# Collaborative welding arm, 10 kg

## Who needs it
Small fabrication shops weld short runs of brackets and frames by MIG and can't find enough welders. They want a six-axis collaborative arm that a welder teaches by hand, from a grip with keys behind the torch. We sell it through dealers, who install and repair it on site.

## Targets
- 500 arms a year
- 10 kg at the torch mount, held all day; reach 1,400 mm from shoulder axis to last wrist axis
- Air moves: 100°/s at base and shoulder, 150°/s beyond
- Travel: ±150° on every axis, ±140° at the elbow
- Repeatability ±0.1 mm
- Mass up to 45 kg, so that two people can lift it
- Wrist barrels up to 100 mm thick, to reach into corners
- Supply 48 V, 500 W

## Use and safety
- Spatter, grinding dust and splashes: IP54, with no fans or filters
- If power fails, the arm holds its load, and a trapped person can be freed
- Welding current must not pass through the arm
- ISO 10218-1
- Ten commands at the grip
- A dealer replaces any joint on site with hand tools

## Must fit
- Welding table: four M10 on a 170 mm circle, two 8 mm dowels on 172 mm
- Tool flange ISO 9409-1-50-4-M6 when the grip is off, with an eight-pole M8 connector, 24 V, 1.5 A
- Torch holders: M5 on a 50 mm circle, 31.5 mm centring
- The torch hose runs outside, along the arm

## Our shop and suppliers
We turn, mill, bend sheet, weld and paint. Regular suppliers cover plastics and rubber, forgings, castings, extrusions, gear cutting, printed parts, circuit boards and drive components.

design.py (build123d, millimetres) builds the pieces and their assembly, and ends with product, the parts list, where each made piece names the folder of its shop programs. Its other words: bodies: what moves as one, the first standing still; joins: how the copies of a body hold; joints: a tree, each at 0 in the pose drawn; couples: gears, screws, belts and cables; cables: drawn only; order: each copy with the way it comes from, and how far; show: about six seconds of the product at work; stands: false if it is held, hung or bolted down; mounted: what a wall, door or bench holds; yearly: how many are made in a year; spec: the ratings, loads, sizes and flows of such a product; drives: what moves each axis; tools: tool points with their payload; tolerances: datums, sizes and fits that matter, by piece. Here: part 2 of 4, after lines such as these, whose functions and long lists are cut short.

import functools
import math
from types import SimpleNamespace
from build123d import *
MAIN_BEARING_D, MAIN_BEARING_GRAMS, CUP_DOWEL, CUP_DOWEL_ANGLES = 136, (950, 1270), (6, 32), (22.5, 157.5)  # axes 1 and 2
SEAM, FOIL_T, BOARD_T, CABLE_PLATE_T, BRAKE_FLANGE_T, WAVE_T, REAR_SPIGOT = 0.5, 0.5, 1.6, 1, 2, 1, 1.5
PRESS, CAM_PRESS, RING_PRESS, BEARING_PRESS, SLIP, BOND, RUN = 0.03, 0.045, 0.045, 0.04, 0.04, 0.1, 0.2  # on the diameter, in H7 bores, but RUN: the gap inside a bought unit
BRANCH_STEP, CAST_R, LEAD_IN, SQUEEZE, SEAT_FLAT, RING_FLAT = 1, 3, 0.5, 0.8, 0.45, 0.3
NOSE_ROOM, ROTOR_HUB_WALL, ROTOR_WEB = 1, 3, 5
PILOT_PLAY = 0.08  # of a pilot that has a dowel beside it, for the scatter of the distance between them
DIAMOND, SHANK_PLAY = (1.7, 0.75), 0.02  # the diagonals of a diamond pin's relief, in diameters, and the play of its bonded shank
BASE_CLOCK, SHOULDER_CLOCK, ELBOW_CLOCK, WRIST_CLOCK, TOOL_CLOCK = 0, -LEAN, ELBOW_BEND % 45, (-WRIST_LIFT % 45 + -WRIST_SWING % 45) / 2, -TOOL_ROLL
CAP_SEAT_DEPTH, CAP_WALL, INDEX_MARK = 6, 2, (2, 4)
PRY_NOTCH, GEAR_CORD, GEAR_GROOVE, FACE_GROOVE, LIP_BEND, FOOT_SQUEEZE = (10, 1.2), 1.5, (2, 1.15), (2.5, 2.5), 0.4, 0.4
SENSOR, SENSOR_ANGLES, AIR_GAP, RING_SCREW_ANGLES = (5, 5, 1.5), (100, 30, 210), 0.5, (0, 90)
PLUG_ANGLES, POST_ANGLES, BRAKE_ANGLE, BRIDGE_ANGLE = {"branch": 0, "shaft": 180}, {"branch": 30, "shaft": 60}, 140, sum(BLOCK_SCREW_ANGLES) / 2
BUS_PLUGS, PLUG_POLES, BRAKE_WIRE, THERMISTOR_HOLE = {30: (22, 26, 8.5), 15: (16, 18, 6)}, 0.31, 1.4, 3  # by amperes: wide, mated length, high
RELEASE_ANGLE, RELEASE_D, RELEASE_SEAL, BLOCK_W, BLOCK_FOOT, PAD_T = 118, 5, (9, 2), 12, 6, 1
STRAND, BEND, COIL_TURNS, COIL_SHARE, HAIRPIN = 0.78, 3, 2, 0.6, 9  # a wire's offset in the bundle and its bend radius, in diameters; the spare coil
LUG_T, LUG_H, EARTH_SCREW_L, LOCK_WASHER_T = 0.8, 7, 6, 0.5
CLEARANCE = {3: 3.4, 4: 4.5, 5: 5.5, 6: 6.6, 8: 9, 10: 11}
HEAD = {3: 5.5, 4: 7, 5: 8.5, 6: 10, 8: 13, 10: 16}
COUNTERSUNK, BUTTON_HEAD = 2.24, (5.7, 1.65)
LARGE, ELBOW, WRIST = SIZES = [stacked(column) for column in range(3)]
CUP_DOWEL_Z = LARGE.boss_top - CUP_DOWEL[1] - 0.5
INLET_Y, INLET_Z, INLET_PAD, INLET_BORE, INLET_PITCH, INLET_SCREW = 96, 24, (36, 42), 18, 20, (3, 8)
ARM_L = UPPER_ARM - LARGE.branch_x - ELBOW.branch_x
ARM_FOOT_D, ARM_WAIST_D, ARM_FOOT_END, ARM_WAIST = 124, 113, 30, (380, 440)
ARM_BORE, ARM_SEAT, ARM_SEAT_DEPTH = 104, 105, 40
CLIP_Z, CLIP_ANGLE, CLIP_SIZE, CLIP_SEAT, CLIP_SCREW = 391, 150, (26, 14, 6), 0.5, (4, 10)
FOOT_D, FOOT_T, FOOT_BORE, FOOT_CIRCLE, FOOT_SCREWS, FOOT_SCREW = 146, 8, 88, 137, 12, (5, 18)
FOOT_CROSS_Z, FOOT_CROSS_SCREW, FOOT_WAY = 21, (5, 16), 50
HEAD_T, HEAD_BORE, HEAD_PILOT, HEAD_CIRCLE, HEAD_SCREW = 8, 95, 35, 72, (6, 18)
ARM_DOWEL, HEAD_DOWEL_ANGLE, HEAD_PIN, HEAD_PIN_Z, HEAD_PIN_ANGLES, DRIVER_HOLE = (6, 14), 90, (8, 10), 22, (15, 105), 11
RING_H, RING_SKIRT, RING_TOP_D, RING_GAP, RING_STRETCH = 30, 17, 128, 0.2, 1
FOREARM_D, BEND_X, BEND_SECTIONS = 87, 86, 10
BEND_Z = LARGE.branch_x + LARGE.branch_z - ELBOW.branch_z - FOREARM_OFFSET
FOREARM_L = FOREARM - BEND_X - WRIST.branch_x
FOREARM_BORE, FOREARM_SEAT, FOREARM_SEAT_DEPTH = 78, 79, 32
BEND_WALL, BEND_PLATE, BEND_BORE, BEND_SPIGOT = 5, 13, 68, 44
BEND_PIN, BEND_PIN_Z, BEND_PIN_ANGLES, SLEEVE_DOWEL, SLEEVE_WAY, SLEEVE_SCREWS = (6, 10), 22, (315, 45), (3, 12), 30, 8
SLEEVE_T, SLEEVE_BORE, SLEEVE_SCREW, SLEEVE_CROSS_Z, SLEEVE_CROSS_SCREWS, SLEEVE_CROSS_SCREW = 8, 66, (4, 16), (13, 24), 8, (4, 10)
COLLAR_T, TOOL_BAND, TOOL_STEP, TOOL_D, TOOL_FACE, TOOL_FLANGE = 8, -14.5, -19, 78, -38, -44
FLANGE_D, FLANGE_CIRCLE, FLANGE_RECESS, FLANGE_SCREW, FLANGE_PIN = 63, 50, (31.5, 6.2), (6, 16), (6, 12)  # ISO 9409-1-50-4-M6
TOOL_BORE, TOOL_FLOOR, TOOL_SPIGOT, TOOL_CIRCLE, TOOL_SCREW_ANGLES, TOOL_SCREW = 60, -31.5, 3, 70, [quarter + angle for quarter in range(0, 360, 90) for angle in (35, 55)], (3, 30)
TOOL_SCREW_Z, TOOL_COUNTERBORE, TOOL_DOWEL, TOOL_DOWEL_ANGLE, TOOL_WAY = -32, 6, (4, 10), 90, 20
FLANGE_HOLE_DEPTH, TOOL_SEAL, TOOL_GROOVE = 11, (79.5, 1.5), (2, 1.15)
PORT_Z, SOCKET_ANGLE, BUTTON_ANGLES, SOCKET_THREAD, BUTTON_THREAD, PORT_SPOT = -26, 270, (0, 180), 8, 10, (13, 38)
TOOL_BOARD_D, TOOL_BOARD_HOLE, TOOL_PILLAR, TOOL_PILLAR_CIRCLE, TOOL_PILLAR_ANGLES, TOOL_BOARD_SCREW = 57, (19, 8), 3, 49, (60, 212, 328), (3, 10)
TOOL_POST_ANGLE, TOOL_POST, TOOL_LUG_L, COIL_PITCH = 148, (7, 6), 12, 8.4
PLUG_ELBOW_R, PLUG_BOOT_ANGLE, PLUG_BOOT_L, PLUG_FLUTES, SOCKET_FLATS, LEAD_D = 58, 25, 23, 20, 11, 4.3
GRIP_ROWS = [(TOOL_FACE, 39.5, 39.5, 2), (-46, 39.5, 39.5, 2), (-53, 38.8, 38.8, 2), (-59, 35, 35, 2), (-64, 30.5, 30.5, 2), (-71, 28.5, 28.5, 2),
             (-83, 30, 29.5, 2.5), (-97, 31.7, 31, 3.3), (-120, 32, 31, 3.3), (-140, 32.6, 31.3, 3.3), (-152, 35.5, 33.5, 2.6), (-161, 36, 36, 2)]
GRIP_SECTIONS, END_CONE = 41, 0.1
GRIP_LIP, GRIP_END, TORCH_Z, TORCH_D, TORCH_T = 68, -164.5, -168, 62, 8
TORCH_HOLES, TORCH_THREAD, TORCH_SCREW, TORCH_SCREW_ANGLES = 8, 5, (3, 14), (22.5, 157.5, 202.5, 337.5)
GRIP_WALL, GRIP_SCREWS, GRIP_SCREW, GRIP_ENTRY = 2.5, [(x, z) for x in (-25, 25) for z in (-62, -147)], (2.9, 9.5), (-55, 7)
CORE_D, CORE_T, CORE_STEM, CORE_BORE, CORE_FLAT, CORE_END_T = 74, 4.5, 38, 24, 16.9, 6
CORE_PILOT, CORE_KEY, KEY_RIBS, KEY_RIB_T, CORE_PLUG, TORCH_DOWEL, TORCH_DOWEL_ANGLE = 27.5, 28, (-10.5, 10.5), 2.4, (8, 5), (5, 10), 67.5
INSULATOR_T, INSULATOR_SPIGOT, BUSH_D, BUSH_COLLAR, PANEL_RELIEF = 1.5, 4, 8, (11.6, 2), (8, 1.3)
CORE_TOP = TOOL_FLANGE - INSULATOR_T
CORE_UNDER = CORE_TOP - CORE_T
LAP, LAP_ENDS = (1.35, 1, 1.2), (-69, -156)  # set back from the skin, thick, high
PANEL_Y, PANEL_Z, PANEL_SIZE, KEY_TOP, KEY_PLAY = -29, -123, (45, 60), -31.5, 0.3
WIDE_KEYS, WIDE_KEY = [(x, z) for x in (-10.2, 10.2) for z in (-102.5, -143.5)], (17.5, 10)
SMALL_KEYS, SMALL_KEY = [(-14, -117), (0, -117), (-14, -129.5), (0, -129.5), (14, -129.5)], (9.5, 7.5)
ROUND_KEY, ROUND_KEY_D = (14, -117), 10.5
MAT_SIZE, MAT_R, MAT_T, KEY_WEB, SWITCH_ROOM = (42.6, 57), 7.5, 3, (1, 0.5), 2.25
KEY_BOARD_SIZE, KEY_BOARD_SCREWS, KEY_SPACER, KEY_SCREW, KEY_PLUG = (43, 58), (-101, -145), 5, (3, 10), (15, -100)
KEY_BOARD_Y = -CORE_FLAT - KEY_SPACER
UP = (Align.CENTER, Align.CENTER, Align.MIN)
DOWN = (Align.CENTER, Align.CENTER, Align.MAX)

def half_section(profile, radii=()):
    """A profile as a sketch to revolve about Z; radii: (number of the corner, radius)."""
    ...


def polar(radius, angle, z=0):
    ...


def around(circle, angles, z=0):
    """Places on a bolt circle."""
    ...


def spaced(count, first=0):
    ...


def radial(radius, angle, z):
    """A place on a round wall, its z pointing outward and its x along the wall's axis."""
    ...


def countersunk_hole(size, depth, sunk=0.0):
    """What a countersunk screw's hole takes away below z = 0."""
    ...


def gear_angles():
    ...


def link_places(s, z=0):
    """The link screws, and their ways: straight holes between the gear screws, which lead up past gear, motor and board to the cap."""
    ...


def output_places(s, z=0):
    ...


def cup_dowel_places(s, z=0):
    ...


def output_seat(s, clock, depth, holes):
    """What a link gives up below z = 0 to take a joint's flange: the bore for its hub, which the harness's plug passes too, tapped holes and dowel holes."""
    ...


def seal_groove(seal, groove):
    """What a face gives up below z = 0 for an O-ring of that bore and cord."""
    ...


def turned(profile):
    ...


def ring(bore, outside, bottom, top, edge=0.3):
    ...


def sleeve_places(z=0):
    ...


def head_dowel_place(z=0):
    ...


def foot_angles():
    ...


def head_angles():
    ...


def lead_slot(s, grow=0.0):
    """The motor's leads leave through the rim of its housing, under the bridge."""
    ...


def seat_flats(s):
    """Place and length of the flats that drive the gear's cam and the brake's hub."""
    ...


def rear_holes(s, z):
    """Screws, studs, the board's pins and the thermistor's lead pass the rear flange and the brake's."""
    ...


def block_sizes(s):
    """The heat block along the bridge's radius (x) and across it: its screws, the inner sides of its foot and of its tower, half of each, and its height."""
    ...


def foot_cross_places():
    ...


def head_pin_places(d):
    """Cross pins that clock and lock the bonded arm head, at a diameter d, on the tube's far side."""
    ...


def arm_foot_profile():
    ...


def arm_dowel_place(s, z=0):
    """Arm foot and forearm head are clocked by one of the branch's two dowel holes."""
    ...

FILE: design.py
def make_arm_foot():
    with BuildPart() as part:
        revolve(half_section(arm_foot_profile()), Axis.Z)
        with Locations(*around(FOOT_CIRCLE, foot_angles())):
            Cylinder(CLEARANCE[FOOT_SCREW[0]] / 2, FOOT_T, align=UP, mode=Mode.SUBTRACT)
        with Locations(*foot_cross_places()):
            Cylinder(FOOT_CROSS_SCREW[0] / 2, 22, align=DOWN, mode=Mode.SUBTRACT)
        with Locations(arm_dowel_place(LARGE)):
            Cylinder(ARM_DOWEL[0] / 2, FOOT_T, align=UP, mode=Mode.SUBTRACT)
        # With the arm off the shoulder, a long driver reaches the elbow's screws through these
        with Locations(*around(HEAD_CIRCLE, head_angles(), FOOT_T)):
            Cylinder(DRIVER_HOLE / 2, FOOT_T + 3, align=DOWN, mode=Mode.SUBTRACT)
    return part.part


def arm_head_profile():
    way = HEAD_PILOT - 7
    return [(way, -3, LEAD_IN), (HEAD_PILOT - PILOT_PLAY, -3, LEAD_IN), (HEAD_PILOT - PILOT_PLAY, 0), (ARM_SEAT - BOND, 0, LEAD_IN), (ARM_SEAT - BOND, ARM_SEAT_DEPTH - 0.5, 1), (HEAD_BORE, ARM_SEAT_DEPTH - 0.5, LEAD_IN), (HEAD_BORE, HEAD_T), (way, HEAD_T, 1)]


def arm_top():
    """The arm head's frame in the tube's."""
    return Pos(0, 0, ARM_L) * Rot(180, 0, 0)


def make_arm_head():
    with BuildPart() as part:
        revolve(half_section(arm_head_profile()), Axis.Z)
        with Locations(*around(HEAD_CIRCLE, head_angles())):
            Cylinder(CLEARANCE[HEAD_SCREW[0]] / 2, HEAD_T, align=UP, mode=Mode.SUBTRACT)
        with Locations(head_dowel_place()):
            Cylinder(ARM_DOWEL[0] / 2, HEAD_T, align=UP, mode=Mode.SUBTRACT)
        with Locations(*(arm_top().inverse() * place for place in head_pin_places(ARM_SEAT))):
            Cylinder(HEAD_PIN[0] / 2, 10, align=DOWN, mode=Mode.SUBTRACT)
    return part.part


def grey_ring_profile():
    """A soft cuff; the bead inside it is stretched over the foot's flange."""
    bead, neck = FOOT_D - RING_STRETCH, ARM_FOOT_D + 0.5
    return [(FOOT_D + 0.4, 0), (LARGE.branch + 0.6, 0), (LARGE.branch, RING_SKIRT), (RING_TOP_D, RING_H), (neck, RING_H), (neck + 0.1, RING_H - 1.8), (FOOT_D - 0.3, RING_SKIRT - 1.4), (FOOT_D - 0.1, FOOT_T),
            (bead, FOOT_T - 2), (bead, FOOT_T - 4.8)]


def make_grey_ring():
    with BuildPart() as part:
        revolve(half_section(grey_ring_profile()), Axis.Z)
    return part.part


# ================================================================ forearm
def bend_body(wall=0.0, end_wall=0.0):
    """The reducing bend, from the elbow's output face (z = 0) to the tube (x = BEND_X), lofted through ellipses."""
    big, small, sections = ELBOW.barrel / 2, FOREARM_D / 2, []
    for k in range(BEND_SECTIONS + 1):
        share = k / BEND_SECTIONS
        along, down = 1 - math.cos(share * math.pi / 2), math.sin(share * math.pi / 2)
        inner = Vector(big + (BEND_X - big) * along, 0, -(BEND_Z - small) * down)
        outer = Vector(-big + (BEND_X + big) * along, 0, -(BEND_Z + small) * down)
        ease = share * share * (3 - 2 * share)
        thick, across = wall + (end_wall - wall) * ease**3, (inner - outer).normalized()
        plane = Plane((inner + outer) / 2, x_dir=across, z_dir=across.cross(Vector(0, -1, 0)))
        half, high = (inner - outer).length / 2 - thick, big + (small - big) * ease - thick
        points = [plane.from_local_coords((half * math.cos(math.radians(a)), high * math.sin(math.radians(a)))) for a in range(0, 361, 15)]
        ways = [way * math.radians(15) for way in (plane.y_dir * high, -plane.x_dir * half, -plane.y_dir * high, plane.x_dir * half, plane.y_dir * high)]
        sections.append(Wire([Edge.make_spline(points[6 * q:6 * q + 7], ways[q:q + 2], parameters=list(range(7)), scale=False) for q in range(4)]))
    return Solid.make_loft(sections)


def bend_room(beyond=1.0):
    """The cored inside."""
    with BuildPart() as room:
        add(bend_body(BEND_WALL, (FOREARM_D - BEND_BORE) / 2 - 0.5))
        split(bisect_by=Plane.XY.offset(-BEND_PLATE), keep=Keep.BOTTOM)
        fillet(room.faces().sort_by(Axis.Z)[-1].edges(), CAST_R)
        with Locations(tube_face()):
            Cylinder(BEND_BORE / 2, BEND_SPIGOT + 1 + beyond, align=UP)
    return room.part


def tube_face():
    return Pos(BEND_X, 0, -BEND_Z) * Rot(0, 90, 0)


def bend_pin_places(d):
    """Cross pins that clock and lock the bonded tube, at a diameter d, on the forearm's far side."""
    return [radial(d / 2, angle, BEND_PIN_Z) for angle in BEND_PIN_ANGLES]


def make_forearm_bend():
    with BuildPart() as part:
        add(bend_body())
        # Spigot for the tube
        add(tube_face() * turned([(0, 0), (FOREARM_SEAT - BOND, 0), (FOREARM_SEAT - BOND, BEND_SPIGOT, 1), (0, BEND_SPIGOT)]))
        add(bend_room(), mode=Mode.SUBTRACT)
        with Locations(*(tube_face() * place for place in bend_pin_places(FOREARM_SEAT))):
            Cylinder(BEND_PIN[0] / 2, 10, align=DOWN, mode=Mode.SUBTRACT)
        add(output_seat(ELBOW, ELBOW_CLOCK, BEND_PLATE + 1, ELBOW.link_hole), mode=Mode.SUBTRACT)
        with Locations(*around(ELBOW.barrel + 1, [0])):
            Cylinder(INDEX_MARK[0] / 2, INDEX_MARK[1], align=DOWN, mode=Mode.SUBTRACT)
    return part.part


def forearm_profile():
    far = FOREARM_L - FOREARM_SEAT_DEPTH
    return [(FOREARM_SEAT, 0, LEAD_IN), (FOREARM_D, 0, 0.3), (FOREARM_D, FOREARM_L, 0.3), (FOREARM_SEAT, FOREARM_L, LEAD_IN), (FOREARM_SEAT, far), (FOREARM_BORE, far), (FOREARM_BORE, BEND_SPIGOT + 1), (FOREARM_SEAT, BEND_SPIGOT + 1)]


def sleeve_cross_places(start=0, way=1):
    """Two rows of screws, measured from the wrist's face."""
    return [radial(FOREARM_D / 2 - 0.25, angle, start + way * z) for z in SLEEVE_CROSS_Z for angle in spaced(SLEEVE_CROSS_SCREWS // 2)]


def make_forearm_tube():
    with BuildPart() as part:
        revolve(half_section(forearm_profile()), Axis.Z)
        with Locations(*sleeve_cross_places(FOREARM_L, -1)):
            add(countersunk_hole(SLEEVE_CROSS_SCREW[0], 6), mode=Mode.SUBTRACT)
        with Locations(*bend_pin_places(FOREARM_D)):
            Cylinder(BEND_PIN[0] / 2, 10, align=DOWN, mode=Mode.SUBTRACT)
    return part.part


def forearm_head_profile():
    top, way, pilot = FOREARM_SEAT_DEPTH - 1, SLEEVE_WAY, WRIST.flange_hub - PILOT_PLAY
    return [(way, -3, LEAD_IN), (pilot, -3, LEAD_IN), (pilot, 0), (FOREARM_SEAT - SLIP, 0, LEAD_IN), (FOREARM_SEAT - SLIP, top, 1), (SLEEVE_BORE, top, LEAD_IN), (SLEEVE_BORE, SLEEVE_T), (way, SLEEVE_T, 1)]


def make_forearm_head():
    with BuildPart() as part:
        revolve(half_section(forearm_head_profile()), Axis.Z)
        with Locations(*sleeve_places()):
            Cylinder(CLEARANCE[SLEEVE_SCREW[0]] / 2, SLEEVE_T, align=UP, mode=Mode.SUBTRACT)
        with Locations(arm_dowel_place(WRIST)):
            Cylinder(SLEEVE_DOWEL[0] / 2, SLEEVE_T, align=UP, mode=Mode.SUBTRACT)
        with Locations(*sleeve_cross_places()):
            Cylinder(SLEEVE_CROSS_SCREW[0] / 2, 14, align=DOWN, mode=Mode.SUBTRACT)
    return part.part


# ================================================================ tool end
def tool_collar_profile():
    way, under, recess = TOOL_WAY, -COLLAR_T - TOOL_SPIGOT, -WRIST.head_seat - WRIST.output_screw[0] - 0.5
    return [(way, under, LEAD_IN), (TOOL_BORE - PILOT_PLAY, under, LEAD_IN), (TOOL_BORE - PILOT_PLAY, -COLLAR_T), (WRIST.barrel, -COLLAR_T, 0.6), (WRIST.barrel, 0, LEAD_IN), (WRIST.flange_hub, 0, LEAD_IN), (WRIST.flange_hub, recess), (way, recess)]


def tool_screw_places(z):
    """The tool end's screws go in from the flange's side, where the grip covers them."""
    return [place * Rot(180, 0, 0) for place in around(TOOL_CIRCLE, TOOL_SCREW_ANGLES, z)]


def tool_dowel_place(z):
    return Pos(polar(TOOL_CIRCLE / 2, TOOL_DOWEL_ANGLE, z))


def make_tool_collar():
    under = COLLAR_T + TOOL_SPIGOT
    with BuildPart() as part:
        revolve(half_section(tool_collar_profile()), Axis.Z)
        add(output_seat(WRIST, TOOL_CLOCK, WRIST.flange_hub_h, COLLAR_T), mode=Mode.SUBTRACT)
        with Locations(*tool_screw_places(0)):
            Cylinder(TOOL_SCREW[0] / 2, COLLAR_T, align=UP, mode=Mode.SUBTRACT)
        with Locations(tool_dowel_place(0)):
            Cylinder(TOOL_DOWEL[0] / 2, COLLAR_T, align=DOWN, mode=Mode.SUBTRACT)
        with Locations(*around(TOOL_PILLAR_CIRCLE, (*TOOL_PILLAR_ANGLES, TOOL_POST_ANGLE))):
            Cylinder(TOOL_BOARD_SCREW[0] / 2, under, align=DOWN, mode=Mode.SUBTRACT)
    return part.part


def tool_end_profile():
    recess = TOOL_FLANGE + FLANGE_RECESS[1]
    return [(0, recess), (FLANGE_RECESS[0], recess), (FLANGE_RECESS[0], TOOL_FLANGE, LEAD_IN), (FLANGE_D, TOOL_FLANGE, LEAD_IN), (FLANGE_D, TOOL_FACE), (TOOL_D, TOOL_FACE, LEAD_IN), (TOOL_D, TOOL_STEP),
            (WRIST.barrel, TOOL_BAND), (WRIST.barrel, -COLLAR_T, 0.6), (TOOL_BORE, -COLLAR_T, LEAD_IN), (TOOL_BORE, TOOL_FLOOR), (0, TOOL_FLOOR)]


def port(angle):
    return radial(PORT_SPOT[1], angle, PORT_Z)


def make_tool_end():
    with BuildPart() as part:
        revolve(half_section(tool_end_profile()), Axis.Z)
        add(Pos(0, 0, -COLLAR_T) * seal_groove(TOOL_SEAL, TOOL_GROOVE), mode=Mode.SUBTRACT)
        with Locations(*around(FLANGE_CIRCLE, spaced(4, 45), TOOL_FLANGE)):
            Cylinder(FLANGE_SCREW[0] / 2, FLANGE_HOLE_DEPTH, align=UP, mode=Mode.SUBTRACT)
        with Locations(*around(FLANGE_CIRCLE, [SOCKET_ANGLE], TOOL_FLANGE)):
            Cylinder(FLANGE_PIN[0] / 2, FLANGE_PIN[0], align=UP, mode=Mode.SUBTRACT)
        with Locations(*tool_screw_places(TOOL_FACE)):
            Cylinder(TOOL_COUNTERBORE / 2, TOOL_SCREW_Z - TOOL_FACE, align=DOWN, mode=Mode.SUBTRACT)
            Cylinder(CLEARANCE[TOOL_SCREW[0]] / 2, -COLLAR_T - TOOL_FACE, align=DOWN, mode=Mode.SUBTRACT)
        with Locations(tool_dowel_place(-COLLAR_T)):
            Cylinder(TOOL_DOWEL[0] / 2, TOOL_DOWEL[1] / 2 + 1, align=DOWN, mode=Mode.SUBTRACT)
        for angle, thread in ((SOCKET_ANGLE, SOCKET_THREAD), *((angle, BUTTON_THREAD) for angle in BUTTON_ANGLES)):
            with Locations(port(angle)):
                Cylinder(PORT_SPOT[0] / 2, 10, align=UP, mode=Mode.SUBTRACT)
                Cylinder(thread / 2, 10, align=DOWN, mode=Mode.SUBTRACT)
    return part.part


def tool_board_sketch():
    """The board lies face down, so the tool end's angles are mirrored on it. Its slot passes the harness's plug, its notch the earth's post."""
    with BuildSketch() as sketch:
        Circle(TOOL_BOARD_D / 2)
        SlotOverall(*TOOL_BOARD_HOLE, mode=Mode.SUBTRACT)
        with Locations(*around(TOOL_PILLAR_CIRCLE, [180 - angle for angle in TOOL_PILLAR_ANGLES])):
            Circle(1.6, mode=Mode.SUBTRACT)
        with Locations(Rot(0, 0, 180 - TOOL_POST_ANGLE) * Pos(TOOL_PILLAR_CIRCLE / 2 + 5, 0)):
            SlotCenterToCenter(10, HEAD[TOOL_BOARD_SCREW[0]] + 2, mode=Mode.SUBTRACT)
    return sketch.sketch


def make_tool_board():
    with BuildPart() as part:
        extrude(tool_board_sketch(), BOARD_T)
    return part.part


# ================================================================ grip
def insulator_profile():
    spigot, top = FLANGE_RECESS[0] - SLIP, TOOL_FLANGE + INSULATOR_SPIGOT
    return [(CORE_PILOT, CORE_TOP, 0.3), (CORE_D, CORE_TOP), (CORE_D, TOOL_FLANGE), (spigot, TOOL_FLANGE), (spigot, top, LEAD_IN), (CORE_PILOT, top)]


def make_grip_insulator():
    """With the screws' bushes and the ceramic pin it parts torch and grip from the arm, so that no welding current finds the bearings."""
    with BuildPart() as part:
        revolve(half_section(insulator_profile()), Axis.Z)
        with Locations(*around(FLANGE_CIRCLE, spaced(4, 45), TOOL_FLANGE)):
            Cylinder(BUSH_D / 2 + 0.1, INSULATOR_T, align=DOWN, mode=Mode.SUBTRACT)
        with Locations(*around(FLANGE_CIRCLE, [SOCKET_ANGLE], TOOL_FLANGE)):
            Cylinder(FLANGE_PIN[0] / 2 + 0.1, INSULATOR_T, align=DOWN, mode=Mode.SUBTRACT)
    return part.part


def grip_core_profile():
    spigot, pilot, end = TOOL_FLANGE + INSULATOR_SPIGOT - 1, CORE_PILOT - SLIP, TORCH_Z + TORCH_T
    return [(CORE_BORE, end - 2, LEAD_IN), (FLANGE_RECESS[0] - PILOT_PLAY, end - 2, LEAD_IN), (FLANGE_RECESS[0] - PILOT_PLAY, end), (TORCH_D, end, LEAD_IN), (TORCH_D, end + CORE_END_T), (CORE_STEM, end + CORE_END_T),
            (CORE_STEM, CORE_UNDER), (CORE_D, CORE_UNDER, 2), (CORE_D, CORE_TOP, LEAD_IN), (pilot, CORE_TOP), (pilot, spigot, LEAD_IN), (CORE_BORE, spigot, 0.3)]


def torch_dowel_place(z=0):
    return Pos(polar(FLANGE_CIRCLE / 2, TORCH_DOWEL_ANGLE, TORCH_Z + TORCH_T + z))


def core_flat_ends():
    return KEY_BOARD_SCREWS[1] - 6, KEY_BOARD_SCREWS[0] + 10


def panel_relief():
    """A step in the core's far flange, where the back of the keys' panel ends."""
    length, deep = PANEL_RELIEF
    return radial(-PANEL_Y - GRIP_WALL - 0.1, 270, TORCH_Z + TORCH_T + CORE_END_T - deep + length / 2)

def make_grip_core():
    end, (low, high) = TORCH_Z + TORCH_T, core_flat_ends()
    with BuildPart() as part:
        revolve(half_section(grip_core_profile()), Axis.Z)
        with Locations(*around(FLANGE_CIRCLE, spaced(4, 45), CORE_TOP)):
            Cylinder(BUSH_D / 2 + 0.1, CORE_T, align=DOWN, mode=Mode.SUBTRACT)
        with Locations(*around(FLANGE_CIRCLE, [SOCKET_ANGLE], CORE_TOP)):
            Cylinder(FLANGE_PIN[0] / 2, CORE_T, align=DOWN, mode=Mode.SUBTRACT)
        # The flange screws' driver passes through the far flange; set screws then seal its holes
        with Locations(*around(FLANGE_CIRCLE, spaced(4, 45), end)):
            Cylinder(CORE_PLUG[0] / 2, CORE_END_T, align=UP, mode=Mode.SUBTRACT)
        with Locations(torch_dowel_place()):
            Cylinder(TORCH_DOWEL[0] / 2, CORE_END_T, align=UP, mode=Mode.SUBTRACT)
        with Locations(*around(FLANGE_CIRCLE, TORCH_SCREW_ANGLES, end)):
            Cylinder(TORCH_SCREW[0] / 2, CORE_END_T, align=UP, mode=Mode.SUBTRACT)
        with Locations(radial(CORE_FLAT, 270, (low + high) / 2)):
            Box(high - low, CORE_STEM, 5, align=UP, mode=Mode.SUBTRACT)
        # A flat on the far flange keys the shell against turning
        with Locations(radial(CORE_KEY, 270, end + CORE_END_T / 2)):
            Box(CORE_END_T + 2, TORCH_D, 6, align=UP, mode=Mode.SUBTRACT)
        with Locations(panel_relief()):
            Box(PANEL_RELIEF[0], TORCH_D, 6, align=UP, mode=Mode.SUBTRACT)
        with Locations(*(radial(CORE_FLAT, 270, z) for z in KEY_BOARD_SCREWS)):
            Cylinder(KEY_SCREW[0] / 2, 7, align=DOWN, mode=Mode.SUBTRACT)
    return part.part


def torch_flange_profile():
    top, recess, pilot = TORCH_Z + TORCH_T, TORCH_Z + 4, TORCH_Z + TORCH_T - 2.5
    return [(0, recess), (FLANGE_RECESS[0], recess), (FLANGE_RECESS[0], TORCH_Z, 0.8), (TORCH_D, TORCH_Z, 1), (TORCH_D, top, LEAD_IN), (FLANGE_RECESS[0], top, LEAD_IN), (FLANGE_RECESS[0], pilot), (0, pilot)]


def make_torch_flange():
    with BuildPart() as part:
        revolve(half_section(torch_flange_profile()), Axis.Z)
        with Locations(*around(FLANGE_CIRCLE, spaced(TORCH_HOLES), TORCH_Z)):
            Cylinder(TORCH_THREAD / 2, TORCH_T, align=UP, mode=Mode.SUBTRACT)
            Cone(TORCH_THREAD / 2 + 0.3, 0, TORCH_THREAD / 2 + 0.3, align=UP, mode=Mode.SUBTRACT)
        with Locations(torch_dowel_place()):
            Cylinder(TORCH_DOWEL[0] / 2, TORCH_DOWEL[1] / 2 + 0.5, align=DOWN, mode=Mode.SUBTRACT)
        with Locations(*torch_screw_places()):
            add(countersunk_hole(TORCH_SCREW[0], TORCH_T), mode=Mode.SUBTRACT)
    return part.part


def torch_screw_places():
    return [place * Rot(180, 0, 0) for place in around(FLANGE_CIRCLE, TORCH_SCREW_ANGLES, TORCH_Z)]


def grip_row(z):
    """Half width, depth and fullness at z, on curves through GRIP_ROWS that never overshoot."""
    rows = GRIP_ROWS
    rates = [[(v - u) / (b[0] - a[0]) for u, v in zip(a[1:], b[1:])] for a, b in zip(rows, rows[1:])]
    slopes = [[0] * 3, *([2 * p * q / (p + q) if p * q > 0 else 0 for p, q in zip(a, b)] for a, b in zip(rates, rates[1:])), [0] * 3]
    z = min(max(z, rows[-1][0]), rows[0][0])
    k = next(k for k in range(len(rows) - 1) if z >= rows[k + 1][0])
    h = rows[k + 1][0] - rows[k][0]
    t = (z - rows[k][0]) / h
    return [(1 + 2 * t) * (1 - t) ** 2 * a + t * (1 - t) ** 2 * h * p + t * t * (3 - 2 * t) * b + t * t * (t - 1) * h * q for a, b, p, q in zip(rows[k][1:], rows[k + 1][1:], slopes[k], slopes[k + 1])]


@functools.cache
def grip_half(side, wall=0.0):
    """Half of the grip as a solid, side -1 with the keys. With a wall it is the room inside, which passes the ends and the parting by 1."""
    past, sections = bool(wall), []
    top, bottom = GRIP_ROWS[0][0] + past, GRIP_ROWS[-1][0] - past
    for k in range(GRIP_SECTIONS + 1):
        z = top + (bottom - top) * k / GRIP_SECTIONS
        half, deep, full = grip_row(z)
        deep, full = (deep, full) if side < 0 else (half, 2)
        thick = wall * math.hypot(1, (grip_row(z + 2)[0] - grip_row(z - 2)[0]) / 4)
        half, deep, lean, points = half - thick, deep - thick + past, math.tan(math.radians(1.5)), []
        for angle in range(0, 181, 15):
            way = polar(1, angle)
            reach = ((abs(way.X) / half) ** full + (abs(way.Y) / deep) ** full) ** (-1 / full)
            points.append(Vector(reach * way.X * (1 - lean * reach * way.Y / half), side * (reach * way.Y - past), z))
        step = (points[1] - points[0]).length
        curve = Edge.make_spline(points, [Vector(-lean, side * way, 0) * step for way in (1, -1)], parameters=list(range(13)), scale=False)
        sections.append(Wire([curve, Edge.make_line(points[-1], points[0])]))
    return Solid.make_loft(sections)


def key_plane(y):
    """A plane that faces as the keys do, with its x and y along the grip's x and z."""
    return Plane((0, y, 0), x_dir=(1, 0, 0), z_dir=(0, -1, 0))


def key_sketch(grow=0.0):
    with BuildSketch() as keys:
        with Locations(*SMALL_KEYS):
            RectangleRounded(SMALL_KEY[0] + grow, SMALL_KEY[1] + grow, 1.5 + grow / 2)
        with Locations(ROUND_KEY):
            Circle((ROUND_KEY_D + grow) / 2)
        for x, z in WIDE_KEYS:
            with BuildSketch(mode=Mode.PRIVATE) as key:
                with Locations((x, z)):
                    Rectangle(WIDE_KEY[0] + grow, WIDE_KEY[1] + grow)
                corners = key.vertices().sort_by_distance((0, PANEL_Z, 0))
                fillet(corners[:3], 1.5 + grow / 2)
                fillet(key.vertices().sort_by_distance((0, PANEL_Z, 0))[-1], 6 + grow / 2)
            add(key.sketch)
    return keys.sketch


def mat_sketch(grow=0.0):
    with BuildSketch() as mat:
        with Locations((0, PANEL_Z)):
            RectangleRounded(MAT_SIZE[0] + grow, MAT_SIZE[1] + grow, MAT_R + grow / 2)
    return mat.sketch


def grip_outside(side):
    """The half's outside with its end lip; on the key side less the panel."""
    with BuildPart() as outside:
        add(grip_half(side))
        with BuildSketch(Plane.XY.offset(GRIP_END)):
            Circle(GRIP_LIP / 2)
            split(bisect_by=Plane.XZ, keep=Keep.TOP if side < 0 else Keep.BOTTOM)
        extrude(amount=GRIP_ROWS[-1][0] - GRIP_END)
        # The end faces are slightly coned, for draft
        for bore, z, way in ((CORE_D, TOOL_FACE, -1), (GRIP_LIP - 0.4, GRIP_ROWS[-1][0], 1), (TORCH_D - 0.4, GRIP_END, 1)):
            revolve(half_section([(bore, z), (bore, z - 4 * way), (bore + 12, z - 4 * way), (bore + 12, z + 6 * END_CONE * way)]), Axis.Z, mode=Mode.SUBTRACT)
        if side < 0:
            with BuildSketch(key_plane(PANEL_Y)):
                with Locations((0, PANEL_Z)):
                    RectangleRounded(*PANEL_SIZE, 8)
            extrude(amount=6, taper=-20, mode=Mode.SUBTRACT)
    return outside.part


def grip_bores(beyond=1.0):
    """The seats round the core's two flanges; a rib behind the upper flange keeps the shell on."""
    seat, rib, ledge = CORE_D + 0.4, FLANGE_D + 4, TORCH_Z + TORCH_T + 2
    slope, under = END_CONE * (seat - rib) / 2, CORE_UNDER
    return [turned([(0, TOOL_FACE + beyond), (seat, TOOL_FACE + beyond), (seat, TOOL_FLANGE + GRIP_WALL), (rib, TOOL_FLANGE + GRIP_WALL - slope), (rib, TOOL_FLANGE + slope), (seat, TOOL_FLANGE), (seat, under + 1), (seat - 6, under - 2), (0, under - 2)]),
            turned([(0, GRIP_END - beyond), (TORCH_D, GRIP_END - beyond), (TORCH_D, ledge + 1), (0, ledge + 1)])]


def grip_room(side, beyond=1.0):
    """What the mould's core forms: the hollow and the seats of core and keypad, less the screw bosses."""
    ledge = TORCH_Z + TORCH_T + 2
    with BuildPart() as room:
        add(grip_half(side, GRIP_WALL))
        revolve(half_section([(0, ledge - 1), (TORCH_D - 2, ledge - 1), (TORCH_D + 18, ledge + 1), (TORCH_D + 18, TOOL_FLANGE - 2), (0, TOOL_FLANGE - 2)]), Axis.Z, mode=Mode.INTERSECT)
        if side < 0:
            with BuildSketch(key_plane(PANEL_Y + GRIP_WALL)):
                with Locations((0, PANEL_Z)):
                    RectangleRounded(PANEL_SIZE[0] + 3, PANEL_SIZE[1] + 3, 9.5)
            extrude(amount=10, taper=-20, mode=Mode.SUBTRACT)
            extrude(key_plane(PANEL_Y + GRIP_WALL) * mat_sketch(2 * KEY_PLAY), -2 * MAT_T, taper=-2)
        add(grip_bores(beyond))
        if side < 0:
            # Two ribs bear on the whole height of the core's flat
            with BuildSketch(key_plane(-CORE_KEY - 0.1)):
                with Locations(*((x, ledge + 2) for x in KEY_RIBS)):
                    Rectangle(KEY_RIB_T, CORE_END_T + 2)
            extrude(amount=10, taper=-1, mode=Mode.SUBTRACT)
        for x, z in GRIP_SCREWS:
            with Locations(radial(0, 90 * side, 0) * Pos(z, side * x, 0)):
                Cone(3 + 1.2 * (side > 0), 3.35 + 1.5 * (side > 0), 30, align=UP, mode=Mode.SUBTRACT)
    return room.part


def grip_screw_seats():
    return [Pos(x, 3, z) * Rot(-90, 0, 0) for x, z in GRIP_SCREWS]


def grip_openings(side):
    """What the mould's cavity forms through the wall: the keys' windows or the screws' wells."""
    with BuildPart() as openings:
        if side < 0:
            extrude(key_plane(PANEL_Y + GRIP_WALL) * key_sketch(2 * KEY_PLAY), 8)
        else:
            with Locations(*grip_screw_seats()):
                Cone(3, 3.4, 30, align=UP)
                Cylinder(1.6, 3, align=DOWN)
    return openings.part


def grip_pins(side):
    """Holes that the mould's core forms: the screws' pilots, and half of the hole for the lead's grommet."""
    with BuildPart() as pins:
        with Locations(radial(25, 0, GRIP_ENTRY[0])):
            Cylinder(GRIP_ENTRY[1] / 2, 20, align=UP)
        if side < 0:
            for x, z in GRIP_SCREWS:
                half, deep, full = grip_row(z)
                with Locations(Pos(x, 0, z) * Rot(90, 0, 0)):
                    Cone(1.2, 0.9, deep * (1 - (abs(x) / half) ** full) ** (1 / full) - 2 * GRIP_WALL, align=UP)
    return pins.part


def grip_lap(side):
    """The lip along each seam of the front shell, or the rebate for it in the back shell."""
    back, thick, high = LAP
    outer, inner, more = (back, back + thick, 0) if side < 0 else (back - 0.1, 2 * GRIP_WALL, 0.2)
    zs = [LAP_ENDS[0] + more + (LAP_ENDS[1] - LAP_ENDS[0] - 2 * more) * k / 20 for k in range(21)]
    with BuildPart() as lap:
        with BuildSketch(key_plane(0)):
            for way in (-1, 1):
                with BuildLine():
                    first, second = (Spline(*((way * (grip_row(z)[0] - inset), z) for z in zs)) for inset in (outer, inner))
                    Line(first @ 0, second @ 0)
                    Line(first @ 1, second @ 1)
                make_face()
        extrude(amount=high + more, dir=(0, 1, 0))
    return lap.part


def grip_shell(side):
    with BuildPart() as part:
        add(grip_outside(side))
        add([grip_room(side), grip_openings(side), grip_pins(side)], mode=Mode.SUBTRACT)
        add(grip_lap(side), mode=Mode.ADD if side < 0 else Mode.SUBTRACT)
    return part.part


def make_grip_front():
    return grip_shell(-1)


def make_grip_back():
    return grip_shell(1)


def key_places():
    return [*WIDE_KEYS, *SMALL_KEYS, ROUND_KEY]


def make_keypad():
    """A silicone mat with ten keys; its z points out of the grip, its y along the grip."""
    with BuildPart() as part:
        extrude(mat_sketch(), MAT_T)
        extrude(key_sketch(), KEY_BOARD_Y - BOARD_T - KEY_TOP)
        fillet(part.edges().group_by(Axis.Z)[-1], 0.8)
        # Each key hangs on a thin web over its switch; the ribs between them are clamped by panel and board
        extrude(key_sketch(2 * KEY_WEB[0]) - key_sketch(), MAT_T - KEY_WEB[1], mode=Mode.SUBTRACT)
        extrude(key_sketch(), SWITCH_ROOM, mode=Mode.SUBTRACT)
        with Locations(*((0, z) for z in KEY_BOARD_SCREWS)):
            Cylinder(3.3, 2, align=UP, mode=Mode.SUBTRACT)
    return part.part


def key_board_sketch():
    with BuildSketch() as sketch:
        with Locations((0, PANEL_Z)):
            RectangleRounded(*KEY_BOARD_SIZE, 3)
        with Locations(*((0, z) for z in KEY_BOARD_SCREWS)):
            Circle(1.6, mode=Mode.SUBTRACT)
    return sketch.sketch


def make_key_board():
    with BuildPart() as part:
        extrude(key_board_sketch(), BOARD_T)
    return part.part


# ================================================================ bought parts
@functools.cache
def cap_screw(size, length):
    with BuildPart() as part:
        revolve(half_section([(0, -length), (size, -length, 0.1 * size), (size, 0), (HEAD[size], 0), (HEAD[size], size, 0.08 * size), (0, size)]), Axis.Z)
        with BuildSketch(Plane.XY.offset(size)):
            RegularPolygon(0.4 * size, 6, major_radius=False)
        extrude(amount=-0.55 * size, mode=Mode.SUBTRACT)
    return part.part


@functools.cache
def countersunk_screw(size, length):
    head = COUNTERSUNK * size
    with BuildPart() as part:
        revolve(half_section([(0, -length), (size, -length, 0.1 * size), (size, (size - head) / 2), (head, 0), (0, 0)]), Axis.Z)
        with BuildSketch():
            RegularPolygon(0.32 * size, 6, major_radius=False)
        extrude(amount=-0.44 * size, mode=Mode.SUBTRACT)
    return part.part


def button_screw(size, length):
    head, high = BUTTON_HEAD
    with BuildPart() as part:
        revolve(half_section([(0, -length), (size, -length, 0.3), (size, 0), (head, 0), (head, 0.3), (0.8 * head, 0.65 * high), (0.45 * head, high), (0, high)]), Axis.Z)
        with BuildSketch(Plane.XY.offset(high)):
            RegularPolygon(1, 6, major_radius=False)
        extrude(amount=-1, mode=Mode.SUBTRACT)
    return part.part


@functools.cache
def set_screw(size, length):
    with BuildPart() as part:
        revolve(half_section([(0, -length), (size, -length, 0.12 * size), (size, 0), (0, 0)]), Axis.Z)
        with BuildSketch():
            RegularPolygon(0.25 * size, 6, major_radius=False)
        extrude(amount=-0.39 * length, mode=Mode.SUBTRACT)
    return part.part


def earth_screw(size):
    """A pan head with a captive toothed washer."""
    head, top = 2 * size, LOCK_WASHER_T + 0.6 * size
    with BuildPart() as part:
        revolve(half_section([(0, -EARTH_SCREW_L + LOCK_WASHER_T), (size, -EARTH_SCREW_L + LOCK_WASHER_T, 0.3), (size, 0), (head, 0), (head, LOCK_WASHER_T), (head - 0.5, LOCK_WASHER_T), (head - 0.5, top, 0.6), (0, top)]), Axis.Z)
        with BuildSketch(Plane.XY.offset(top)):
            RegularPolygon(size / 3, 6, major_radius=False)
        extrude(amount=-0.4 * size, mode=Mode.SUBTRACT)
    return part.part


def tapping_screw(size, length):
    with BuildPart() as part:
        revolve(half_section([(0, -length), (0.6, -length), (size, 0.8 * size - length), (size, 0), (5.5, 0), (5.5, 1.4), (3.6, 2.4), (0, 2.4)]), Axis.Z)
        with Locations((0, 0, 2.4)):
            Box(2.8, 0.7, 1.3, align=DOWN, mode=Mode.SUBTRACT)
            Box(0.7, 2.8, 1.3, align=DOWN, mode=Mode.SUBTRACT)
    return part.part


def dowel(size, length):
    return turned([(0, 0), (size, 0, 0.1 * size), (size, length, 0.1 * size), (0, length)])


def diamond_pin(size, head, shank, length):
    """The second pin of a pair. Its head is relieved to two lands, which point along x: it takes torque, and gives way along the line to its dowel."""
    long, wide = (share * size / 2 for share in DIAMOND)
    with BuildPart() as part:
        revolve(half_section([(0, 0), (size, 0), (size, head, 0.1 * size), (0, head)]), Axis.Z)
        with BuildSketch():
            Polygon((long, 0), (0, wide), (-long, 0), (0, -wide))
        extrude(amount=head, mode=Mode.INTERSECT)
        revolve(half_section([(0, -length), (shank - SHANK_PLAY, -length, 0.1 * shank), (shank - SHANK_PLAY, 0), (0, 0)]), Axis.Z)
    return part.part


def link_diamond(s):
    """Size and length of the head, and of the shank."""
    return s.dowel[0], s.dowel_in, s.shank, s.flange_t


def cup_diamond(s):
    return CUP_DOWEL[0], CUP_DOWEL_Z + CUP_DOWEL[1] - s.flange_t, s.shank, s.flange_t - CUP_DOWEL_Z


def pillar_thread(s, length):
    return min(s.stud[1] + 0.5, length - 1.5)


def pillar(s, length, stud):
    """A hexagon pillar with a stud below and a tapped hole above."""
    with BuildPart() as part:
        with BuildSketch():
            RegularPolygon(HEAD[s.small_screw] / 2, 6, major_radius=False)
        extrude(amount=length)
        Cylinder(s.small_screw / 2, stud, align=DOWN)
        with Locations((0, 0, length)):
            Hole(s.small_screw / 2, pillar_thread(s, length))
    return part.part


def nose_thread(s):
    """From where to where the top pillar is tapped, below its countersunk mouth."""
    return s.top_pillar + s.nose_h - (s.pillar_nose - s.small_screw) / 2, s.top_pillar - pillar_thread(s, s.top_pillar)


def top_pillar(s):
    """Its nose passes the cap as a sleeve: the screw's head tightens on steel, and only keeps the plastic in its place."""
    with BuildPart() as part:
        with BuildSketch():
            RegularPolygon(HEAD[s.small_screw] / 2, 6, major_radius=False)
        extrude(amount=s.top_pillar)
        Cylinder(s.small_screw / 2, s.stud[1], align=DOWN)
        with Locations((0, 0, s.top_pillar)):
            Cylinder(s.pillar_nose / 2, s.nose_h, align=UP)
        with Locations((0, 0, s.top_pillar + s.nose_h)):
            CounterSinkHole(s.small_screw / 2, s.pillar_nose / 2, s.nose_h + pillar_thread(s, s.top_pillar), 90)
    return part.part


def o_ring(bore, cord):
    with BuildPart() as part:
        Torus((bore + cord) / 2, cord / 2)
    return part.part


def face_seal(s):
    """Its foot is pushed into the housing's groove and squeezed between both walls. Its thin, PTFE-faced lip is drawn as far into the next link as it is bent back, and drags 0.2 N m at most."""
    middle, (width, depth) = s.seal_circle, FACE_GROOVE
    foot, floor = width + FOOT_SQUEEZE, SEAM + depth
    return turned([(middle - foot, floor), (middle + foot, floor), (middle + foot, floor - 1), (middle - 1.3, floor - 1.2), (middle + 1, 0.3 - LIP_BEND), (middle + 0.4, -LIP_BEND), (middle - foot, floor - 1.5)])


# Gears and main bearings follow the outlines of the catalogue parts of their sizes; their makers drill the ways between the bolt holes to order.
# A unit comes with its cup bolted to its bearing and tapped holes in its output
def output_thread(s):
    """From where to where a unit's output is tapped."""
    return s.flange_t, s.output_screw[1] - s.head_seat + 2


def main_inner_ring(s):
    size, foot = s.output_screw[0], s.flange_t + s.collar_h
    with BuildPart() as part:
        revolve(half_section([(s.collar, s.flange_t, 0.3), (s.hub, s.flange_t, LEAD_IN), (s.hub, s.cup_z), (s.quill + 1, s.cup_z), (s.quill + 1, foot, LEAD_IN), (s.collar, foot)]), Axis.Z)
        if s.own_bearing:
            add(cup_holes(s), mode=Mode.SUBTRACT)
        else:
            with Locations(*output_places(s)):
                Cylinder(size / 2, output_thread(s)[1], align=UP, mode=Mode.SUBTRACT)
    return part.part


def cup_holes(s):
    """The gear set's cup is screwed and dowelled through the bearing into the output flange."""
    with BuildPart() as holes:
        with Locations(*output_places(s)):
            Cylinder(CLEARANCE[s.output_screw[0]] / 2, s.boss_top, align=UP)
        with Locations(*cup_dowel_places(s)):
            Cylinder(CUP_DOWEL[0] / 2 + 0.01, s.boss_top, align=UP)
    return holes.part


def bearing_thread(s):
    return s.under, s.under - 2.5 * s.gear_screw[0]


def main_outer_ring(s):
    bore, body, foot = s.hub + RUN, s.gear_body - SLIP, s.flange_t + 2.5
    if not s.own_bearing:
        return turned([(bore, foot), (body, foot, 1), (body, s.cup_z, 0.3), (bore, s.cup_z)])
    # The gear screws draw it under the bulkhead, and its pilot shares the bore with the gear's; the link screws' heads run in its rebate
    room, top, rebate, heads = s.cup + 4, s.under + s.gear_pilot_h, s.gear_circle - HEAD[s.link_screw[0]] - 2, s.flange_t + s.link_screw[0] + 1
    with BuildPart() as part:
        revolve(half_section([(bore, foot), (rebate, foot, LEAD_IN), (rebate, heads), (MAIN_BEARING_D, heads, LEAD_IN), (MAIN_BEARING_D, s.under, 1), (body, s.under), (body, top, LEAD_IN), (room, top), (room, s.cup_z), (bore, s.cup_z)]), Axis.Z)
        with Locations(*around(s.gear_circle, gear_angles(), bearing_thread(s)[1])):
            Cylinder(s.gear_screw[0] / 2, s.under, align=UP, mode=Mode.SUBTRACT)
        with Locations(*link_places(s)):
            Cylinder(s.way / 2, s.under, align=UP, mode=Mode.SUBTRACT)
    return part.part


def flexspline(s):
    """The cup."""
    foot, boss, bore = s.cup_z, s.boss_top, s.quill + 1 + 2 * SLIP
    with BuildPart() as part:
        revolve(half_section([(bore, foot, 0.3), (s.cup_boss, foot), (s.cup_boss, foot + 1), (s.cup, foot + 1, 1), (s.cup, s.gear_top), (s.cup - 1.2, s.gear_top), (s.cup - 1.2, foot + 1.7, 0.7), (s.cup_boss, foot + 1.7), (s.cup_boss, boss), (bore, boss)]), Axis.Z)
        if s.own_bearing:
            add(cup_holes(s), mode=Mode.SUBTRACT)
    return part.part


def circular_spline(s):
    body, room, mesh = s.gear_body - SLIP, s.hub + 4, s.cup + 2 * RUN
    foot = s.shoulder - s.gear_pilot_h if s.own_bearing else s.cup_z
    with BuildPart() as part:
        revolve(half_section([(room, foot), (body, foot, 0.3), (body, s.shoulder), (s.gear_flange, s.shoulder, LEAD_IN), (s.gear_flange, s.gear_face, LEAD_IN), (s.gear_pilot, s.gear_face),
                              (s.gear_pilot, s.gear_top, 0.3), (mesh, s.gear_top), (mesh, s.shoulder), (room, s.shoulder)]), Axis.Z)
        with Locations(*around(s.gear_circle, gear_angles(), s.shoulder)):
            Cylinder(CLEARANCE[s.gear_screw[0]] / 2, s.gear_flange_t, align=UP, mode=Mode.SUBTRACT)
        with Locations(*link_places(s, s.shoulder)):
            Cylinder(s.way / 2, s.gear_flange_t, align=UP, mode=Mode.SUBTRACT)
    return part.part


def flatted(hub, flat):
    """A hub whose bore follows a flat of the motor shaft."""
    place, length = flat
    with BuildPart() as part:
        add(hub)
        with Locations(place * Pos(0, 0, SLIP / 2)):
            Box(length - 3, 8, 1, align=UP)
    return part.part


def wave_generator(s):
    """The cam in its thin ball bearing."""
    outside, low, top = s.cup - 1.2 - RUN, s.shoulder + 1, s.gear_top
    race = [0.78 * outside, 0.93 * outside]
    cam = turned([(s.cam_seat, low, 0.3), (race[0], low), (race[0], low + 1), (race[1], low + 1), (race[1], low), (outside, low, LEAD_IN), (outside, top), (race[1], top), (race[1], top - 1), (race[0], top - 1), (race[0], top), (s.cam_seat, top, 0.3)])
    return flatted(cam, seat_flats(s)[0])


def stator(s):
    low, top, inner, outer = s.stack_z, s.stack_z + s.stack, s.stator_bore + 2, s.stator - 3
    return turned([(s.stator_bore, low), (inner, low), (inner, low - s.end_turn, 1.5), (outer, low - s.end_turn, 1.5), (outer, low), (s.stator, low, 0.3), (s.stator, top), (outer, top),
                   (outer, top + s.end_turn, 1), (inner, top + s.end_turn, 1.5), (inner, top), (s.stator_bore, top)])


def rotor(s):
    """Where the stack overhangs, the magnets' rim stands on a web and a hub, and runs round the front bearing's nose."""
    outside, rim, hub, web = s.stator_bore - 1, s.nose + 2 * NOSE_ROOM, s.rotor_bore + 2 * ROTOR_HUB_WALL, s.rotor_hub_z + ROTOR_WEB
    if not s.overhang:
        return ring(s.rotor_bore, outside, s.stack_z, s.stack_top)
    return turned([(s.rotor_bore, s.rotor_hub_z, 0.3), (rim, s.rotor_hub_z), (rim, s.stack_z, LEAD_IN), (outside, s.stack_z, 0.3), (outside, s.stack_top, 0.3), (rim, s.stack_top), (rim, web),
                   (hub, web), (hub, s.stack_top), (s.rotor_bore, s.stack_top, 0.3)])


def bearing_ring(s, outer):
    bore, outside, width = s.bearing
    race, track, play = bore + 0.32 * (outside - bore), bore + 0.16 * (outside - bore), RUN * outer
    low, high = (width / 2 + way * (width / 4 - play / 4) for way in (-1, 1))
    seat = outside if outer else bore
    return turned([(seat, 0, 0.3), (race + play, 0), (race + play, low), (track + play, low), (track + play, high), (race + play, high), (race + play, width), (seat, width, 0.3)])


def wave_washer(s):
    """Twice as high when free."""
    bore, outside = s.bearing[1] - 3, s.bearing[1] - 0.2
    return turned([(bore, 0), (outside, 0), (outside, WAVE_T), (bore, WAVE_T)])


def snap_ring(s):
    bore, outside, thick = s.snap_ring
    with BuildPart() as part:
        add(turned([(bore, 0), (outside, 0), (outside, thick), (bore, thick)]))
        Box(outside, 2, thick, align=(Align.MIN, Align.CENTER, Align.MIN), mode=Mode.SUBTRACT)
    return part.part


def motor_ring(s):
    return ring(s.ring_seat, s.ring, s.ring_z, s.shaft_top)


def ring_screw_places(s):
    """The heads of the output ring's set screws; the first bears on the shaft's flat."""
    return [radial((s.tail - SLIP) / 2 - RING_FLAT * (not angle) + s.ring_screw[1], angle, s.output_ring_z + s.output_ring_h / 2) for angle in RING_SCREW_ANGLES]


def output_ring(s):
    """It slides on the tail, is laid on a feeler over its chips, which sets the air gap whatever the stack below, and is held by two set screws.

    A ball-ended driver reaches them over the housing's rim, at 25 degrees. Slackened, they let ring and board lift off.
    """
    with BuildPart() as part:
        add(ring(s.tail, s.output_ring, s.output_ring_z, s.quill_top, 0.1))
        with Locations(*(radial(0, angle, s.output_ring_z + s.output_ring_h / 2) for angle in RING_SCREW_ANGLES)):
            Cylinder(s.ring_screw[0] / 2, s.output_ring, align=UP, mode=Mode.SUBTRACT)
    return part.part


def small_seal(lip, outside, width):
    return turned([(lip, 0.3), (lip + 0.8, 0.3), (lip + 1.2, width - 1), (outside - 1, width - 1), (outside - 1, 0), (outside, 0), (outside, width, 0.2), (lip + 0.6, width), (lip, 1)])


def tail_seal(s):
    """Turns with the motor shaft and runs on the output shaft, so that the gear's grease stays off brake, encoders and board. It goes in last, in view, over a fitting sleeve."""
    return small_seal(s.quill - SLIP, *s.tail_seal)


def lip_seal(s):
    bore, outside, width = s.lip_seal
    return turned([(bore, 0.6), (bore + 2.5, 0.6), (bore + 2.5, width - 1.2), (outside - 2, width - 1.2), (outside - 2, 0), (outside, 0), (outside, width, 0.4), (bore + 1, width), (bore, 1.2)])


def brake_body(s):
    low, top, bore, room, lip = s.brake_z, s.brake_z + s.brake_h, s.brake_seat + 6, s.brake - 5, s.bearing[1] - 3
    with BuildPart() as part:
        revolve(half_section([(lip, low), (s.can, low), (s.can, s.pillar_z), (s.brake, s.pillar_z), (s.brake, top, LEAD_IN), (bore, top), (bore, s.pillar_z + 2 + 2 * RUN), (room, s.pillar_z + 2 + 2 * RUN), (room, s.pillar_z), (lip, s.pillar_z)]), Axis.Z)
        extrude(rear_holes(s, low), BRAKE_FLANGE_T, mode=Mode.SUBTRACT)
    return part.part


def brake_release(s):
    """The stem of the brake's hand release ends flush with the cap, in view. A 3 mm key turns it and eases the armature off, with no power; let go, it springs back."""
    with BuildPart() as part:
        add(turned([(0, s.brake_z + s.brake_h), (RELEASE_D, s.brake_z + s.brake_h), (RELEASE_D, s.length, 0.4), (0, s.length)]))
        with BuildSketch(Plane.XY.offset(s.length)):
            RegularPolygon(1.5, 6, major_radius=False)
        extrude(amount=-4, mode=Mode.SUBTRACT)
    return part.part


def brake_disc(s):
    low, hub, relief = s.pillar_z + RUN, s.brake_seat + 5, s.bearing[0] + 0.5
    disc = turned([(s.brake_seat, s.brake_hub_z), (relief, s.brake_hub_z), (relief, low), (s.brake - 6, low), (s.brake - 6, low + 2), (hub, low + 2), (hub, s.ring_z - 1), (s.brake_seat, s.ring_z - 1)])
    return flatted(disc, seat_flats(s)[1])


def lead_grommet(s):
    """Lines the slot for the motor's leads, and keeps them in the order of their terminals. Its lips straddle the wall, and the rear flange shuts it in."""
    seat, spigot_z = s.stator + BOND, s.can_top - REAR_SPIGOT
    with BuildPart() as wall:
        add(turned([(seat, s.stack_top), (s.can, s.stack_top), (s.can, s.can_top), (seat, s.can_top)]))
        add(lead_slot(s), mode=Mode.SUBTRACT)
    with BuildPart() as part:
        add(turned([(s.stator - 2, s.stack_top), (s.can + 1, s.stack_top), (s.can + 1, s.can_top), (seat, s.can_top), (seat, spigot_z), (s.stator - 2, spigot_z)]))
        add(lead_slot(s, 3), mode=Mode.INTERSECT)
        add(wall.part, mode=Mode.SUBTRACT)
        with BuildSketch(Plane(radial(0, BRIDGE_ANGLE, s.lead_z))):
            SlotCenterToCenter(2 * s.lead_pitch, s.lead + 0.1, rotation=90)
        extrude(amount=s.can, mode=Mode.SUBTRACT)
    return part.part


def lead_bush(s):
    """Lines the hole in the rear flange and the brake's through which the thermistor's lead rises."""
    bore, outside, low = BRAKE_WIRE + 0.3, THERMISTOR_HOLE + 0.1, s.can_top - REAR_SPIGOT
    return turned([(bore, low), (outside, low, 0.2), (outside, s.pillar_z), (outside + 1.2, s.pillar_z), (outside + 1.2, s.pillar_z + 0.8), (bore, s.pillar_z + 0.8)])


def bundle(s):
    """Across the four wires in the shaft."""
    return round((2 * STRAND + 1) * s.shaft_wire, 1)


def wire_grommet(s, profile):
    """It grips the bundle, and is slit, so that it goes over it from the side."""
    with BuildPart() as part:
        revolve(half_section(profile), Axis.Z)
        with BuildSketch():
            Circle(bundle(s) / 2)
            Rectangle(0.2, s.collar, align=(Align.CENTER, Align.MAX))
        extrude(amount=20, both=True, mode=Mode.SUBTRACT)
    return part.part


def plate_grommet(s):
    hole, top = s.quill_bore + 3, CABLE_PLATE_T + 0.6
    return wire_grommet(s, [(0, -1), (hole + 1, -1, 0.4), (hole + 1, 0), (hole, 0), (hole, CABLE_PLATE_T), (hole + 3, CABLE_PLATE_T), (hole + 3, top, 0.3), (0, top)])


def output_grommet(s):
    """In the flange's hub, where it is fitted from outside; it keeps the twist inside the hollow shaft."""
    outside, low = s.collar + 0.3, -s.flange_hub_h
    return wire_grommet(s, [(0, low), (outside, low, 0.3), (outside, low + 6, LEAD_IN), (0, low + 6)])


def lug_barrel(s):
    """Where the earth wire is crimped, seen from the lug's screw."""
    return Vector(-HEAD[s.small_screw] - 1, 0)


def lug_tongue(size, end, width):
    with BuildSketch() as tongue:
        Circle(HEAD[size] / 2 + 0.3)
        SlotCenterPoint(end / 2, end, width)
        Circle(CLEARANCE[size] / 2, mode=Mode.SUBTRACT)
    return tongue.sketch


def joint_lug(s):
    """A ring terminal with an upright barrel, crimped on its one wire before that is laid."""
    with BuildPart() as part:
        extrude(lug_tongue(s.small_screw, lug_barrel(s), s.wire + 1), LUG_T)
        with Locations(lug_barrel(s)):
            Cylinder(s.wire / 2 + 0.6, LUG_H, align=UP)
    return part.part


def tool_lug():
    barrel = WRIST.wire / 2 + 0.6
    with BuildPart() as part:
        extrude(lug_tongue(TOOL_BOARD_SCREW[0], Vector(-TOOL_LUG_L / 2, 0), WRIST.wire), LUG_T)
        with BuildSketch(Plane.YZ.offset(-TOOL_LUG_L)):
            with Locations((0, barrel)):
                Circle(barrel)
        extrude(amount=TOOL_LUG_L / 2)
    return part.part


def pad_size(s):
    return BLOCK_W - 1, 2 * block_sizes(s).tower, PAD_T


def thermal_pad(s):
    """Drawn at its free thickness; the board squeezes it by a fifth."""
    b = block_sizes(s)
    with BuildPart() as part:
        with Locations((b.inner + BLOCK_W, 0, b.high)):
            Box(*pad_size(s), align=(Align.MAX, Align.CENTER, Align.MIN))
    return part.part


def insulating_bush():
    (collar, high), bore = BUSH_COLLAR, FLANGE_SCREW[0] + 0.2
    return turned([(bore, 0), (collar, 0), (collar, high), (BUSH_D, high), (BUSH_D, high + CORE_T + 1, 0.2), (bore, high + CORE_T + 1)])


def encoder_chip():
    with BuildPart() as part:
        Box(*SENSOR, align=UP)
    return part.part


def plug(size):
    """A keyed socket on the board with its latched plug, the pins along y; the two halves are one piece."""
    length, width, height = size
    with BuildPart() as part:
        Box(width, length, 0.65 * height, align=UP)
        Box(width - 1.2, length - 1.2, height, align=UP)
        with Locations((width / 2 - 0.6, 0, 0.5 * height)):
            Box(1.2, length / 4, 0.5 * height, align=UP)
    return part.part


def side_plug(size):
    """A keyed socket that lies on the board with its latched plug, whose wires leave toward +x; the two halves are one piece."""
    wide, long, high = size
    with BuildPart() as part:
        with Locations((-long / 2, 0)):
            Box(0.6 * long, wide, high, align=(Align.MIN, Align.CENTER, Align.MIN))
        with Locations((0, 0, high / 2)):
            Box(long, wide - 1.6, high - 1.2)
        with Locations((0.2 * long, 0, high)):
            Box(0.3 * long, wide / 4, 1, align=DOWN)
    return part.part


def motor_terminal(s):
    """Three clamps, their mouths toward +x and their captive screws in wells on top."""
    (long, deep, high), (pitch, mouth) = s.terminal, s.terminal_mouths
    with BuildPart() as part:
        Box(deep, long, high, align=UP)
        with Locations(*((0, k * pitch, high) for k in (-1, 0, 1))):
            Cylinder(0.38 * pitch, 2, align=DOWN, mode=Mode.SUBTRACT)
        with Locations(*((deep / 2, k * pitch, mouth) for k in (-1, 0, 1))):
            Box(2, s.lead + 0.6, s.lead + 0.6, mode=Mode.SUBTRACT)
    return part.part


def inlet():
    with BuildPart() as part:
        with BuildSketch():
            RectangleRounded(INLET_PITCH + 7, INLET_PITCH + 7, 3)
            with GridLocations(INLET_PITCH, INLET_PITCH, 2, 2):
                Circle(CLEARANCE[INLET_SCREW[0]] / 2, mode=Mode.SUBTRACT)
        extrude(amount=2.5)
        revolve(half_section([(0, -14), (INLET_BORE - 0.4, -14), (INLET_BORE - 0.4, 1), (22, 1), (22, 16, 0.5), (18, 16), (18, 6), (0, 6)]), Axis.Z)
        with Locations(*around(11, spaced(7), 6), Pos(0, 0, 6)):
            Cylinder(0.8, 7, align=UP)
    return part.part

def tool_socket():
    with BuildPart() as part:
        add(turned([(0, -12), (SOCKET_THREAD, -12, LEAD_IN), (SOCKET_THREAD, 0), (12, 0), (12, 6, 0.8), (SOCKET_THREAD, 6), (SOCKET_THREAD, 11, LEAD_IN), (0, 11)]))
        with GridLocations(SOCKET_FLATS + 2, 0, 2, 1):
            Box(2, 12, 6, align=UP, mode=Mode.SUBTRACT)
    return part.part


def boot_place():
    """Where the plug's boot leaves its body, in the socket's frame."""
    return Pos(0, 0, PLUG_ELBOW_R - PORT_SPOT[1]) * Rot(0, 0, PLUG_BOOT_ANGLE - 90) * Rot(0, 90, 0)


def lead_plug():
    top = PLUG_ELBOW_R - PORT_SPOT[1] + 5
    with BuildPart() as part:
        revolve(half_section([(SOCKET_THREAD, 6), (12, 6, LEAD_IN), (12, top - 9), (11, top - 8), (11, top, 2), (0, top), (0, 12), (SOCKET_THREAD, 12)]), Axis.Z)
        # Flutes of the coupling nut
        with Locations(*around(12, spaced(PLUG_FLUTES), 6)):
            Cylinder(0.5, top - 14, align=UP, mode=Mode.SUBTRACT)
        add(boot_place() * turned([(0, 0), (9.6, 0), (9.6, 11), (8.6, 12), (8.6, 14), (9.6, 15), (9.6, 17), (6.5, PLUG_BOOT_L), (0, PLUG_BOOT_L)]))
    return part.part


def teach_button():
    return turned([(0, -12), (BUTTON_THREAD, -12, LEAD_IN), (BUTTON_THREAD, 0), (12.4, 0), (12.4, 1.4, 0.5), (8.4, 1.4), (8.4, 0.6), (7.6, 0.6), (7.6, 1.6, 0.3), (0, 1.6)])


def cable_clip():
    """A saddle with a channel for a cable tie on each side of its screw."""
    length, width, height = CLIP_SIZE
    with BuildPart() as part:
        with BuildSketch():
            RectangleRounded(length, width, 3)
        extrude(amount=height, taper=12)
        with BuildSketch():
            with GridLocations(length / 2 + 2, 0, 2, 1):
                Rectangle(4.5, 2 * width)
        extrude(amount=height - 2.5, taper=3, mode=Mode.SUBTRACT)
        with Locations((0, 0, height)):
            add(countersunk_hole(CLIP_SCREW[0], height), mode=Mode.SUBTRACT)
    return part.part
